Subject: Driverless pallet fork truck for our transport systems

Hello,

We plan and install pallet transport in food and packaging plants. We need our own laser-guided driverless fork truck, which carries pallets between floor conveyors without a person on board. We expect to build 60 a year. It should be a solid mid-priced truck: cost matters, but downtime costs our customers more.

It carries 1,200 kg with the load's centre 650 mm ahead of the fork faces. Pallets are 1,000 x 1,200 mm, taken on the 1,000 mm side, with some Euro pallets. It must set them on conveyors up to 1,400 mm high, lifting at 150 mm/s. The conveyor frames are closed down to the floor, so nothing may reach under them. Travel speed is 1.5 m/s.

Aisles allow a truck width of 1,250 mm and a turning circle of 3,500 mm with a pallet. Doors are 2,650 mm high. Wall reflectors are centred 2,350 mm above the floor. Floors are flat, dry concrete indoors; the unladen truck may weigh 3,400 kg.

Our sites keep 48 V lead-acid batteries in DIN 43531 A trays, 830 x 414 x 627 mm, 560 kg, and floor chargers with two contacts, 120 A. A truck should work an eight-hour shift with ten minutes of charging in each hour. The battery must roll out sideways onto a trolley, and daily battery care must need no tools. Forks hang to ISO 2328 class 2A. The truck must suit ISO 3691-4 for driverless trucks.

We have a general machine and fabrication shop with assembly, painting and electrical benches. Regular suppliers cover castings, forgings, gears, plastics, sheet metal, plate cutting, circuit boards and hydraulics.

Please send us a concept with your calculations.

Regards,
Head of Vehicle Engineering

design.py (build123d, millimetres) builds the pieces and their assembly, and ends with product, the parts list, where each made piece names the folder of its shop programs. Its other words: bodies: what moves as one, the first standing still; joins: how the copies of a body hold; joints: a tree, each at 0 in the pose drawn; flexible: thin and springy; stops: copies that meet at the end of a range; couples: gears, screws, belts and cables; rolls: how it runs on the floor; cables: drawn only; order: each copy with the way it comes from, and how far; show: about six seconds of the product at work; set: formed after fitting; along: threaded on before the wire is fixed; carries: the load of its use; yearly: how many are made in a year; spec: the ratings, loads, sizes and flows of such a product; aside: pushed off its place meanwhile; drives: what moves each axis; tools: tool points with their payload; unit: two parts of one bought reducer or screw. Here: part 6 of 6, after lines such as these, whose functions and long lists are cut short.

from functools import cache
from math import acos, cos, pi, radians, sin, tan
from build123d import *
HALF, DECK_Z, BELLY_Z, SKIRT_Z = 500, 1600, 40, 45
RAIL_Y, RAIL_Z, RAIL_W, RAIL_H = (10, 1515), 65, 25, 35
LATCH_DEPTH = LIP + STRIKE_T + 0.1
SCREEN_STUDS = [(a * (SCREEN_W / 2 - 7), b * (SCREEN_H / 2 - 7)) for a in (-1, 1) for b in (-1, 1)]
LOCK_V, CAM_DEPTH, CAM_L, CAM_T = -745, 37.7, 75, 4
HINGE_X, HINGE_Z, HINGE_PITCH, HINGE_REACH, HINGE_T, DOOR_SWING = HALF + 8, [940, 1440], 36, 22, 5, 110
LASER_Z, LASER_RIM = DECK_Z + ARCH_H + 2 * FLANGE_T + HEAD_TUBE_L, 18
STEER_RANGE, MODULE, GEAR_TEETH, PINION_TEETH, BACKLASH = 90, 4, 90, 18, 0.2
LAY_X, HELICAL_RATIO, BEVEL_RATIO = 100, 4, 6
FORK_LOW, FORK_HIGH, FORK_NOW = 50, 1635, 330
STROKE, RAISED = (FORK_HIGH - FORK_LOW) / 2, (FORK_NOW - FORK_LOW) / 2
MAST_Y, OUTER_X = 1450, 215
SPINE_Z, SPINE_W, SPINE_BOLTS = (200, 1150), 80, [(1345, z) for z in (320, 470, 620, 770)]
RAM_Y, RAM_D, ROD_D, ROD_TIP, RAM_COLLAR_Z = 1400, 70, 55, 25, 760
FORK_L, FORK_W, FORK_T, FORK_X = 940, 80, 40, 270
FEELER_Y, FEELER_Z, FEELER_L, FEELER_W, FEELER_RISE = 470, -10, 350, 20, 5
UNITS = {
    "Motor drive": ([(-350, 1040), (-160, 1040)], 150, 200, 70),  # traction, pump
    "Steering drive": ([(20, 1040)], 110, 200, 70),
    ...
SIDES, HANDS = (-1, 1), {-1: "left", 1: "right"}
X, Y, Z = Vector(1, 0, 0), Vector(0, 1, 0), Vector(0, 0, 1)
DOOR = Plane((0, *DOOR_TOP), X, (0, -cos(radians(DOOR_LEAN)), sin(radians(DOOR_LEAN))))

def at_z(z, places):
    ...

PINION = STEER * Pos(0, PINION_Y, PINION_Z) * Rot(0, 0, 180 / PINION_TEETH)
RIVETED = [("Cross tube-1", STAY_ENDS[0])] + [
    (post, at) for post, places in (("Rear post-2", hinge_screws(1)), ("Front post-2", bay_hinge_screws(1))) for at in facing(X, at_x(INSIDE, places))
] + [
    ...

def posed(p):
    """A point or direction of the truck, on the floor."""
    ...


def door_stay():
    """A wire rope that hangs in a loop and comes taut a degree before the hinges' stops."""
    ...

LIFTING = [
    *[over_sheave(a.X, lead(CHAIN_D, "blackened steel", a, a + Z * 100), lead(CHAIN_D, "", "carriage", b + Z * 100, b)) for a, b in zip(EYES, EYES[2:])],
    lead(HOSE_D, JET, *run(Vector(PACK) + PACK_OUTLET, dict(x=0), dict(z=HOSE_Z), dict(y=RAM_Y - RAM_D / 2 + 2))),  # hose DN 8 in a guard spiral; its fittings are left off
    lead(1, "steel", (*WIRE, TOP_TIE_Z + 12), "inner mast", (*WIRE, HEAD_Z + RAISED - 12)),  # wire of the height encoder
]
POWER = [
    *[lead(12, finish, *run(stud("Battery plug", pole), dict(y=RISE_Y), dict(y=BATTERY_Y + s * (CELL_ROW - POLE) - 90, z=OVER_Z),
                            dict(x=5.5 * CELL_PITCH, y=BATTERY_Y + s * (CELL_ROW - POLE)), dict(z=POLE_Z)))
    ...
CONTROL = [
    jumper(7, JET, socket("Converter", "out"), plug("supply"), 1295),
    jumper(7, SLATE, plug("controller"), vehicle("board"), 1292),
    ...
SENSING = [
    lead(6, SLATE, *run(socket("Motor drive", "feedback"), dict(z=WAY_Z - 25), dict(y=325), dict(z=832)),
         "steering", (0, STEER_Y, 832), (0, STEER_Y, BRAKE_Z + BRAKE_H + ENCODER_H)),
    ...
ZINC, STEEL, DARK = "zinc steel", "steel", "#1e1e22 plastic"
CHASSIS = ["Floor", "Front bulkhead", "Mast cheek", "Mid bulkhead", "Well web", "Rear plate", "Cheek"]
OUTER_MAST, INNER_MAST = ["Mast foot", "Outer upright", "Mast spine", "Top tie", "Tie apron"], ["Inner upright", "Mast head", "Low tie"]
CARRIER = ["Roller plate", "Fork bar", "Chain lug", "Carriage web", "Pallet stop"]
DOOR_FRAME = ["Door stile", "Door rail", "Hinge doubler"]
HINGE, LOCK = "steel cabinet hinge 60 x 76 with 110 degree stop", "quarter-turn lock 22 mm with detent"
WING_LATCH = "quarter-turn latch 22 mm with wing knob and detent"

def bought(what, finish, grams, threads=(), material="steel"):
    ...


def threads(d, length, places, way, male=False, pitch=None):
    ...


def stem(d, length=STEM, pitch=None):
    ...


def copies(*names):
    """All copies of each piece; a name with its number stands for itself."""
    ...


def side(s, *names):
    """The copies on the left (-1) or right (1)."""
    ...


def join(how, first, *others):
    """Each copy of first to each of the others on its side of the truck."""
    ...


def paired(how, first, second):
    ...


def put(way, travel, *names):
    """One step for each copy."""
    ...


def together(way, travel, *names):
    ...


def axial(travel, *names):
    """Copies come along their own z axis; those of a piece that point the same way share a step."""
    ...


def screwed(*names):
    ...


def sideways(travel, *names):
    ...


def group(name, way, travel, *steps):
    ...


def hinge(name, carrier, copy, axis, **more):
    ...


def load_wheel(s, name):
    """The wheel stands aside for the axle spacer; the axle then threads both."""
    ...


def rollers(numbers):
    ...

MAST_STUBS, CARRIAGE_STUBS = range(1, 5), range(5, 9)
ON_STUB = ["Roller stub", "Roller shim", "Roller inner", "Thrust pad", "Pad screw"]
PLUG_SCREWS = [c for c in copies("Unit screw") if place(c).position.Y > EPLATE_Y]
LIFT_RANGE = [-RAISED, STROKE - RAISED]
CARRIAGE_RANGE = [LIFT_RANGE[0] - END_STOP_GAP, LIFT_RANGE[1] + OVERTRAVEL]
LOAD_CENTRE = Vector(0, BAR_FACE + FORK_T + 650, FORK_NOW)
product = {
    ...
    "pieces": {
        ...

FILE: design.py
        "Screen": bought("touch screen terminal 24 V 10 W", "#a8ac8c plastic", 1100, threads(4, 10, at_z(0, SCREEN_STUDS), -Z, True), "aluminium"),
        "Frame leaf": bought(HINGE, ZINC, 150),
        "Door leaf": bought(HINGE, ZINC, 100),
        "Lock housing": bought(LOCK, "chrome", 70, stem(22, 30), "zinc"),
        "Lock plug": bought(LOCK, "chrome", 35, threads(5, 13.8, [(0, 0, 0.2 - CAM_DEPTH - CAM_T)], Z), "zinc"),
        "Lock cam": bought("lock tongue 75 mm, 8 mm square", ZINC, 50),
        "Latch housing": bought(WING_LATCH, "chrome", 50, stem(22, 20), "zinc"),
        "Latch wing": bought(WING_LATCH, "chrome", 65, threads(5, 13.8, [(0, 0, 0.2 - LATCH_DEPTH - CAM_T)], Z), "zinc"),
        "Latch cam": bought("lock tongue 45 mm, 8 mm square", ZINC, 32),
        "Door buffer": bought("rubber buffer 20 x 30 with M6 insert", "black rubber", 15, threads(6, 12, [(0, 0, 0)], Z), "rubber NR"),
    },
    "bodies": {
        "chassis": copies("Floor"),
        "steering": copies("Slewing inner", "Steering gear", "Gear leg", "Taper bearing", "Shaft seal", "Turret screw", "Stop pin", "Stop pin screw",
                           "Traction stator", "Motor screw", "Brake", "Brake screw", "Traction encoder", "Encoder screw"),
        "drive wheel": copies("Wheel shaft", "Drive hub", "Drive band", "Drive tyre", "Drive keeper", "Drive keeper screw", "Wheel screw"),
        "layshaft": copies("Layshaft"),
        "traction rotor": copies("Traction rotor", "Input pinion", "Brake disc"),
        "steering pinion": copies("Steering shaft", "Pinion key", "Steering pinion", "Pinion washer", "Pinion screw"),
        **{f"{hand} wheel": side(s, "Load hub", "Load band", "Load tyre", "Load keeper", "Load keeper screw", "Wheel bearing outer") for s, hand in HANDS.items()},
        "inner mast": copies(*INNER_MAST, "Ram rod", "Yoke", "Yoke screw", "Rod set screw", "Sheave pin", "Sheave spacer", "Sheave bearing inner", "Circlip",
                             "Wire eye", "Carriage stop", "End stop screw", *[f"{name}-{k}" for k in MAST_STUBS for name in ON_STUB]),
        "carriage": copies(*CARRIER, "Fork", "Fork screw", "Photocell", "Pallet switch", "Switch screw", "Fork stop", "Fork stop screw", "Feeler switch", "Feeler screw",
                           *[f"{name}-{k}" for k in CARRIAGE_STUBS for name in ON_STUB],
                           *[f"{name}-{k}" for k in (3, 4) for name in ("Chain anchor", "Anchor nut", "Anchor lock nut")]),
        **{f"{hand} sheave": side(s, "Sheave", "Sheave bearing outer", "Bore circlip") for s, hand in HANDS.items()},
        **{f"roller {k}": [f"Roller outer-{k}"] for k in (*MAST_STUBS, *CARRIAGE_STUBS)},
        "feeler": copies("Feeler lever"),
        "laser": copies("Laser head"),
        "door": copies("Door", *DOOR_FRAME, "Operator panel", "Bezel", "Bezel screw", "Screen", "Screen nut", "Start button", "Mode switch", "Panel nut", "Stop collar-4",
                       "Stop button-4", "Stop nut-4", "Lock housing", "Door buffer", "Buffer screw", "Door leaf-1", "Door leaf-2", "Door leaf screw", "Hinge nut",
                       "Stay stud", "Stay eye-2", "Stay nut"),
        "lock": copies("Lock plug", "Lock cam", "Cam screw"),
        "battery door": copies("Battery door", "Latch housing", "Latch nut", "Door leaf-3", "Door leaf-4", "Bay leaf screw", "Bay hinge nut"),
        "latch": copies("Latch wing", "Latch cam", "Latch screw"),
        "isolator": copies("Isolator knob"),
    },
    "joins": [
        # MAG fillet welds; the beads are left off
        *join("weld", "Floor", *CHASSIS[1:]),
        *join("weld", "Front bulkhead", "Mast cheek", "Cheek"),
        *join("weld", "Mid bulkhead", "Well web", "Cheek"),
        *join("weld", "Rear plate", "Well web", "Cheek"),
        *paired("weld", copies("Scanner shelf"), copies("Cheek")),
        *paired("weld", copies("Frame foot"), copies("Rear post", "Mid post", "Front post")),
        *join("weld", "Top rail", "Rear post", "Mid post", "Front post"),
        *join("weld", "Side brace", "Mid post", "Front post"),
        *[[a, b, "weld"] for a in copies("Cross tube") for b in copies("Top rail")],
        *join("weld", "Front tube", "Front post"),
        *join("weld", "Post plate", "Cross tube-1", "Cross tube-2"),
        *join("weld", "Isolator plate", "Mid post-2"),
        *join("weld", "Outer upright", "Mast foot", "Mast spine", "Top tie"),
        *join("weld", "Top tie", "Tie apron"),
        *join("weld", "Inner upright", "Mast head", "Low tie", *[f"Roller stub-{k}" for k in MAST_STUBS]),
        *join("weld", "Roller plate", "Fork bar", "Chain lug", *[f"Roller stub-{k}" for k in CARRIAGE_STUBS]),
        *join("weld", "Carriage web", "Fork bar"),
        *join("weld", "Pallet stop", "Fork bar"),
        *join("weld", "Post tube", "Post foot", "Post cap", "Cowl cheek"),
        *join("weld", "Cowl cap", "Cowl cheek"),
        *join("weld", "Head tube", "Head flange", "Laser flange"),
        *join("weld", "Scanner guard", "Guard tray"),
        *[[a, b, "weld"] for a in copies("Door rail") for b in copies("Door stile")],
        *join("weld", "Hinge doubler", "Door stile-2"),
        *join("weld", "Door", *DOOR_FRAME),  # stitched
        # Rivet nuts are upset behind the wall
        *paired("stake", copies("Rivet nut"), [tube for tube, _ in RIVETED]),
        *join("stake", "Arch nut", "Top rail"),
        # Pressed seats
        *join("press", "Load hub", "Load band", "Wheel bearing outer"),
        *join("press", "Drive hub", "Drive band"),
        *join("press", "Sheave", "Sheave bearing outer"),
        *paired("press", copies("Roller stub"), copies("Roller inner")),
        *join("press", "Clinch nut", "Left cover", "Right cover"),
        *join("press", "Stay stud", "Door"),
        # Clipped or laid in
        *join("clamp", "Edge trim", "Electrical plate"),
        *join("snap", "Bulkhead grommet", "Front bulkhead"),
        *join("snap", "Hose grommet", "Front bulkhead"),
        *join("snap", "Grommet", "Front cover"),
        *join("snap", "Cable bush", "Rear plate"),
        *join("snap", "Safety edge", "Side rail"),
        *join("snap", "Circlip", "Sheave pin"),
        *join("snap", "Bore circlip", "Sheave"),
        *join("rests", "Battery", "Roller track"),
    ],
    "joints": [
        hinge("steering", "chassis", "Slewing inner-1", Z, range=[-STEER_RANGE, STEER_RANGE]),
        hinge("drive wheel", "steering", "Wheel shaft-1", X),
        hinge("layshaft", "steering", "Layshaft-1", Z),
        hinge("traction rotor", "steering", "Traction rotor-1", Z),
        hinge("steering pinion", "chassis", "Steering shaft-1", Z),
        *[hinge(f"{hand} wheel", "chassis", side(s, "Load hub")[0], X) for s, hand in HANDS.items()],
        {"name": "lift", "type": "slide", "on": "chassis", "moves": "inner mast", "at": posed((0, RAM_Y, SPINE_Z[1])), "axis": Z, "range": LIFT_RANGE},
        {"name": "carriage", "type": "slide", "on": "inner mast", "moves": "carriage", "at": posed((0, MAST_Y, FORK_NOW)), "axis": Z, "range": CARRIAGE_RANGE},
        *[hinge(f"{hand} sheave", "inner mast", side(s, "Sheave")[0], X) for s, hand in HANDS.items()],
        *[hinge(f"roller {k}", "inner mast", f"Roller outer-{k}", X) for k in MAST_STUBS],
        *[hinge(f"roller {k}", "carriage", f"Roller outer-{k}", X) for k in CARRIAGE_STUBS],
        hinge("feeler", "carriage", "Feeler lever-1", X, range=[0, FEELER_RISE], holds_by=["Feeler switch-1", "Feeler lever-1"]),  # its own spring and stops
        hinge("laser", "chassis", "Laser head-1", Z),
        hinge("door", "chassis", "Door leaf-1", Z, range=[0, DOOR_SWING], after={"lock": 90}, holds_by=["Lock cam-1", "Rear cover-1"]),
        hinge("lock", "door", "Lock cam-1", DOOR.z_dir, range=[0, 90], holds_by=["Lock housing-1", "Lock plug-1"]),  # its own detent and stops
        hinge("battery door", "chassis", "Door leaf-3", Z, range=[0, DOOR_SWING], after={"latch": 90}, holds_by=["Latch cam-1", "Isolator plate-1"]),
        hinge("latch", "battery door", "Latch cam-1", X, range=[0, 90], holds_by=["Latch housing-1", "Latch wing-1"]),  # its own detent and stops
        hinge("isolator", "chassis", "Isolator knob-1", X, range=[0, 90], holds_by=["Isolator-1", "Isolator knob-1"]),  # its own detent and stops
    ],
    "stops": [
        *[{"joint": "lift", "at": end, "between": ["Ram rod-1", "Ram barrel-1"]} for end in LIFT_RANGE],
        {"joint": "carriage", "at": CARRIAGE_RANGE[0], "between": ["Roller outer-5", "Carriage stop-1"]},
        {"joint": "carriage", "at": CARRIAGE_RANGE[1], "between": ["Roller outer-6", "Carriage stop-3"]},
        {"joint": "door", "at": 0, "between": ["Door buffer-1", "Rear cover-1"]},
        {"joint": "door", "at": DOOR_SWING, "between": ["Door-1", "Frame leaf-1"]},  # the wire stay takes the load just before
        {"joint": "battery door", "at": 0, "between": ["Battery door-1", "Isolator plate-1"]},
        {"joint": "battery door", "at": DOOR_SWING, "between": ["Battery door-1", "Frame leaf-3"]},
    ],
    "couples": [
        {"follows": "steering pinion", "drive": "steering", "ratio": -GEAR_TEETH / PINION_TEETH, "between": ["Steering pinion-1", "Steering gear-1"]},
        {"follows": "layshaft", "drive": "drive wheel", "ratio": -BEVEL_RATIO, "between": ["Layshaft-1", "Wheel shaft-1"], "unit": True},
        {"follows": "traction rotor", "drive": "layshaft", "ratio": -HELICAL_RATIO, "between": ["Input pinion-1", "Layshaft-1"], "unit": True},
        {"follows": "carriage", "drive": "lift", "ratio": 1, "cable": True},
    ],
    "drives": [
        {"joint": "drive wheel", "by": ["Traction stator-1", "Traction rotor-1"], "rated": 275, "peak": 550, "speed": 573, "brake": True},
        {"joint": "steering", "by": ["Steering motor-1", "Steering shaft-1"], "rated": 380, "peak": 570, "speed": 60},
        # At 75 mm/s the 3 kW give 139 bar or 33 kN. The "brake" is the check valve
        {"joint": "lift", "by": ["Ram barrel-1", "Ram rod-1"], "rated": 33000, "peak": 38000, "speed": 75, "brake": True},
        {"joint": "laser", "by": ["Laser base-1", "Laser head-1"], "rated": 0.02, "peak": 0.05, "speed": 2880},
    ],
    "tools": [{"on": "Fork-1", "at": posed(LOAD_CENTRE), "payload_kg": 1200}],
    "carries": [{"on": copies("Fork"), "newtons": 11800}],
    "rolls": {"along": posed(Y), "wheels": [["drive wheel", "Drive tyre-1"], ["left wheel", "Load tyre-1"], ["right wheel", "Load tyre-2"]], "driven_by": "drive wheel"},
    # 48 V, 160 A fused (250 A for seconds): battery > plug > isolator > main fuse > main contactor > the three drives, on 35 mm2 cable; the return goes to the plug.
    # 48 V, 120 A charging: floor collector > charging contactor > main fuse > battery.
    # 48 V, 10 A, switched by the key: control fuse > key relay > converter, and the drives' key inputs, which keep their links charged while the main contactor is open.
    # 24 V, 12.5 A: converter > output board, 7.6 A at most, in four branches with quick fuses that the converter can blow (3 times their rating or more):
    # vehicle controller and its sensors 2.4 A on 4 A, safety controller and its sensors 1.5 A on 2.5 A, stop relays' rail 3.1 A on 4 A, charging coil and beacon 0.6 A on 1 A.
    # Traction motor (170 A peak): first motor drive, three phases of 25 mm2; one output of its encoder goes to that drive, the other to the safety controller.
    # Pump motor (110 A peak): second motor drive, three phases of 25 mm2. Steering motor (20 A peak): steering drive; its encoder: that drive and the safety controller.
    # Main contactor coil, brake (1.7 A), lowering valve: output board, behind both stop relays. Its transistors switch brake, valve, charging contactor and beacon.
    # Brake and main contactor discharge into 27 V clamps, so the brake bites within 0.1 s.
    # Four stop buttons, three safety scanners, two safety edges, two slack-chain switches, mast switch, one output of the height encoder, key, start button, hand controller: safety controller.
    # It stops by two ways: safe torque off on all three drives, and both stop relays. It restarts only if the relays and the main contactor's mirror contact have dropped.
    # It picks the scanners' fields by speed, steering angle and fork height, and allows 1.5 m/s body first, 1 m/s forks first, and 0.3 m/s in tight turns.
    # More than 0.3 m/s needs both mast switch and encoder to report the travel height, 300 to 360, where a pallet's underside is above the scan plane.
    # Below it the front fields leave out forks and pallet; above it they stay whole. If switch and encoder disagree, the truck stops.
    # Laden stops take 2.2 m body first and 1.1 m forks first; the fields reach 5.4 m past the guard and 1.6 m past the load, which travels above the scan plane.
    # Laser, obstacle scanner, the height encoder's other output, home and docking sensors, fork sensors, screen, signal column, radio, fans, and the drives' CAN line: vehicle controller.
    # The fans blow in, past the electrics, over the battery and out at the front; the charging contactor closes only while both report their speed.
    # Cables of 8 mm and less carry all the cores of their part, supply and return included.
    "cables": LIFTING + POWER + CONTROL + SENSING + [door_stay()],
    "order": [
        *put(Z, 30, *CHASSIS[:5]),
        *put(-Y, 30, "Rear plate"),
        *sideways(30, "Cheek"),
        *put(Y, 120, "Scanner shelf"),
        *put(Y, 350, "Bulkhead grommet", "Hose grommet"),
        *put(-Z, 40, "Collector"),
        *screwed("Collector screw"),
        *put(Z, 800, "Ballast slab", "Ballast block"),
        *axial(40, "Ballast washer"),
        *put(Z, 700, "Roller track"),
        *put(Z, 700, "Power pack"),
        *axial(30, "Docking sensor"),
        *screwed("Slab screw", "Ballast screw", "Track screw", "Pack screw", "Docking screw"),
        *[step for s, hand in HANDS.items() for step in load_wheel(s, f"{hand} load wheel")],
        *axial(20, "Axle washer"),
        *screwed("Axle screw"),
        *put(-Z, 25, "Side scanner"),
        *screwed("Side scanner screw"),
        *put(Y, 120, "Scanner cage"),
        *screwed("Cage screw"),
        *group(
            "drive unit", Z, 900,
            together(Z, 30, "Gear leg", "Input pinion", "Layshaft", "Wheel shaft", "Taper bearing", "Shaft seal"),
            group("tyred hub", -X, 60, axial(30, "Drive hub"), together(X, 110, "Drive band", "Drive tyre"), axial(20, "Drive keeper", "Drive keeper screw")),
            screwed("Wheel screw"),
            put(Z, 60, "Steering gear"), together(Z, 60, "Slewing inner", "Slewing outer"), put(Z, 30, "Stop pin"), screwed("Turret screw", "Stop pin screw"),
            group("steering head", Z, 150, put(Z, 30, "Drive plate"), together(Z, 120, "Steering motor", "Steering shaft"), screwed("Steering screw"),
                  put(PINION.x_axis.direction, 10, "Pinion key"), put(-Z, 40, "Steering pinion", "Pinion washer"), screwed("Pinion screw")),
            screwed("Ring screw"), together(Z, 120, "Traction stator", "Traction rotor"), screwed("Motor screw"),
            put(Z, 40, "Stop block", "Home sensor"), screwed("Block screw", "Home screw"),
            together(Z, 100, "Brake", "Brake disc"), screwed("Brake screw"), put(Z, 40, "Traction encoder"), screwed("Encoder screw"),
        ),
        *screwed("Drive plate screw"),

        *group(
            "mast", Y, 420,
            put(Z, 30, "Mast foot", "Outer upright"), put(-Y, 30, *OUTER_MAST[2:]), axial(30, "Mast switch"), screwed("Mast switch screw"),
            together(Z, 30, "Ram barrel", "Ram rod"), screwed("Ram screw"),
            group(
                "inner stage", Z, 1900,
                put(Z, 30, "Mast head"), sideways(30, "Inner upright"), put(-Y, 30, "Low tie"),
                axial(20, *[f"Roller stub-{k}" for k in MAST_STUBS]), rollers(MAST_STUBS),
                group("fork carriage", -Z, 700, put(-Y, 30, "Chain lug"), sideways(30, "Roller plate"), put(Y, 30, "Fork bar", "Carriage web", "Pallet stop"),
                      axial(20, *[f"Roller stub-{k}" for k in CARRIAGE_STUBS]), rollers(CARRIAGE_STUBS), axial(30, "Pallet switch"), screwed("Switch screw")),
                put(-Z, 40, *copies("Carriage stop")[:2]), put(Z, 500, *copies("Carriage stop")[2:]), screwed("End stop screw"),
            ),
            [step | {"aside": {"Ram rod-1": [0, 0, -40]}} if "put" in step else step for step in group(
                "sheave head", Y, 200, put(Z, 30, "Yoke"), put(X, 160, "Sheave pin"), axial(40, "Sheave spacer"),
                *[group(f"{hand} chain sheave", X * s, 50, put(Z, 30, *side(s, "Sheave")),
                        together(X * -s, 40, *side(s, "Sheave bearing inner", "Sheave bearing outer")),
                        axial(20, *side(s, "Bore circlip"))) for s, hand in HANDS.items()],
                axial(30, "Circlip"))],
            screwed("Yoke screw", "Rod set screw"), put(-Y, 150, "Anchor plate"), screwed("Anchor screw"),
            *[group(f"anchor {k}", Z, 60, put(-Z, 60, f"Chain anchor-{k}", f"Anchor lock nut-{k}")) for k in range(1, 5)], axial(35, "Anchor nut"),
            put(-Z, 30, "Height encoder", "Wire eye"), screwed("Height screw"), put(-Y, 60, "Chain switch"), screwed("Chain switch screw"),
        ),
        {"put": copies("Mast shim"), "path": [posed(Y * 113), Z * 600]},
        *[{"put": side(s, "Mast pin"), "path": [posed(X * (s * 60)), Z * 600]} for s in SIDES],
        *put(Z, 600, "Mast strap"),
        *axial(320, "Mast bolt", "Mast pin screw"),
        *[step for s, hand in HANDS.items() for step in group(f"{hand} fork", X * s, 120, put(Y, 50, *side(s, "Fork", "Photocell")))],
        *together(X, 30, "Feeler switch", "Feeler lever"),
        *axial(20, "Fork stop"),
        *screwed("Fork screw", "Fork stop screw", "Feeler screw"),
        *put(Z, 300, "Rear guide", "Front guide"),
        *screwed("Guide screw"),
        *put(X, 1000, "Battery"),
        *[step for s, hand in HANDS.items() for step in group(f"{hand} battery bar", X * s, 100, put(X * -s, 20, *side(s, "Battery bar", "Battery buffer")))],
        *screwed("Bar screw"),
        *put(Z, 60, "Stop plate"),
        *screwed("Stop plate screw"),
        *group("upper frame", Z, 300, put(Z, 50, "Top rail-1", "Cross tube", "Top rail-2", "Post plate"),
               put(-Z, 30, "Rear post", "Mid post", "Front post", "Frame foot"), sideways(50, "Side brace"), put(Y, 50, "Front tube", "Isolator plate"),
               axial(20, "Rivet nut", "Arch nut"), put(-Z, 150, "Cable tray"), axial(10, "Stay eye-1"), screwed("Tray screw", "Stay screw")),
        *put(Z, 30, "Foot screw"),
        *group("electrics", -Y, 40, put(-Y, 30, "Electrical plate", "Heat spreader"), screwed("Spreader screw"),
               [{"put": [c], "path": [Z * 20, posed(Y * 40)]} for c in copies("Edge trim")], axial(30, *[name for name in UNITS if name != "Battery plug"]),
               axial(20, "Inverter screw", *[c for c in copies("Unit screw") if c not in PLUG_SCREWS]), axial(20, "Board spacer", "Output board"), screwed("Board screw"))[:1],
        {"put": ["@electrics"], "path": [posed(Y * -20), posed(X * 1100)]},
        *put(-Y, 20, "Plate screw"),
        {"put": copies("Battery plug"), "path": [posed(Y * 90), posed(X * 250)]},
        *axial(30, *PLUG_SCREWS),
        *together(X, 120, "Isolator", "Isolator knob"),
        *screwed("Isolator screw"),
        *put(Z, 1300, "Front cover"),
        *screwed("Front screw"),
        *put(Y, 10, "Grommet"),
        *put(-Y, 150, "Rear cover", "Inlet grille", "Pendant socket", "Scanner hood"),
        *screwed("Rear screw", "Inlet screw", "Pendant screw", "Hood screw"),
        *axial(120, "Cable bush"),
        *group("rear scanner", -Y, 160, together(Z, 30, "Safety scanner", "Scanner optics"), axial(15, "Scanner plug-1")),
        *screwed("Scanner screw"),
        *group("guard", -Y, 200, put(-Z, 20, "Scanner guard", "Guard tray")),
        *screwed("Guard screw"),
        *axial(60, *[f"Stop {part}-{k}" for part in ("collar", "button", "nut") for k in (1, 2, 3)]),
        *group("top deck", Z, 100, put(Z, 30, "Deck", "Fan grille", "Aerial"), put(-Z, 30, "Fan"), together(Z, 30, "Beacon base", "Beacon lens"),
               together(Z, 30, "Column base", "Red light", "Green light", "Amber light", "Sounder"), axial(30, "Column nut", "Aerial nut"),
               screwed("Fan screw", "Beacon screw")),
        *group("post", Z, 50, put(Z, 30, "Post foot", "Post tube", "Post cap"), put(-Y, 160, "Cowl cheek", "Cowl cap")),
        *screwed("Deck screw", "Post screw"),
        {"put": copies("Obstacle scanner"), "path": [Z * -62, posed(Y * -150)]},
        *screwed("Cowl screw"),
        *put(X, 20, "Post grommet"),
        *axial(15, "Scanner plug-2"),
        *put(Z, 600, "Arch"),
        *group("laser mount", Z, 50, put(Z, 30, "Head flange", "Head tube", "Laser flange")),
        *screwed("Arch screw", "Crown screw"),
        *together(Z, 100, "Laser base", "Laser head"),
        *screwed("Laser screw"),
        *group("right side", X, 60, put(-X, 10, *side(1, "Right cover", "Clinch nut"))),
        *group("side door", X, 60, put(X, 30, "Battery door"), together(X, 50, "Latch housing", "Latch wing"), axial(40, "Latch nut"),
               *[together(X, 20, f"Door leaf-{k}", f"Frame leaf-{k}") for k in (3, 4)], screwed("Bay leaf screw"), axial(12, "Bay hinge nut")),
        {"put": copies("Latch cam"), "path": [posed(X * -10), posed(Y * 130), posed(X * -1000)]},
        *screwed("Latch screw"),
        *group("left side", -X, 60, put(X, 10, *side(-1, "Left cover", "Clinch nut"))),
        *sideways(30, "Hatch", "Battery panel", "Side rail"),
        *screwed("Cover screw", "Hatch screw", "Short hatch screw", "Rail screw"),
        *sideways(30, "Safety edge"),
        *group(
            "cabinet door", Z, 1000,
            put(DOOR.z_dir, 60, "Door"),
            group("door frame", -DOOR.z_dir, 200, put(X, 30, "Door stile-1", "Door rail", "Door stile-2"), put(-DOOR.z_dir, 30, "Hinge doubler")),
            put(DOOR.z_dir, 60, "Operator panel", "Bezel"), screwed("Bezel screw"), put(DOOR.y_dir, 20, "Stay stud"), axial(20, "Stay eye-2", "Stay nut"),
            put(DOOR.z_dir, 60, "Screen", "Start button", "Mode switch", "Stop collar-4", "Stop button-4"), together(DOOR.z_dir, 60, "Lock housing", "Lock plug"),
            axial(50, "Screen nut", "Panel nut", "Stop nut-4"), axial(10, "Door buffer"),
            put(-DOOR.z_dir, 10, "Lock cam"), screwed("Buffer screw", "Cam screw"),
            *[together(X, 20, f"Door leaf-{k}", f"Frame leaf-{k}") for k in (1, 2)], screwed("Door leaf screw"), axial(12, "Hinge nut"),
        )[:1],
        {"put": ["@cabinet door"], "path": [Z * 40, posed(Y * -250)]},
        *screwed("Frame leaf screw"),
    ],
    "show": [
        {"move": {"lift": 15 - RAISED, "laser": 360}, "seconds": 1},
        {"move": {"drive wheel": -360, "laser": 900}, "seconds": 1.5},
        {"move": {"lift": STROKE - RAISED, "laser": 1800}, "seconds": 2.5},
        {"move": {"drive wheel": 0, "lift": 0, "laser": 2520}, "seconds": 2},
        {"move": {"steering": STEER_RANGE, "laser": 2880}, "seconds": 1},
    ],
    "spec": {
        "grams": 2800000,
        "size": [None, 2 * (HALF + RAIL_W), LASER_Z + 84],
        "volts": 48,
        "ip": 20,  # holds for the sides and the top; the wheel well is open to the floor
        "loads": [{"on": side(s, "Fork")[0], "newtons": 5900, "way": -Z, "at": posed(LOAD_CENTRE + X * s * FORK_X)} for s in SIDES],
    },
}
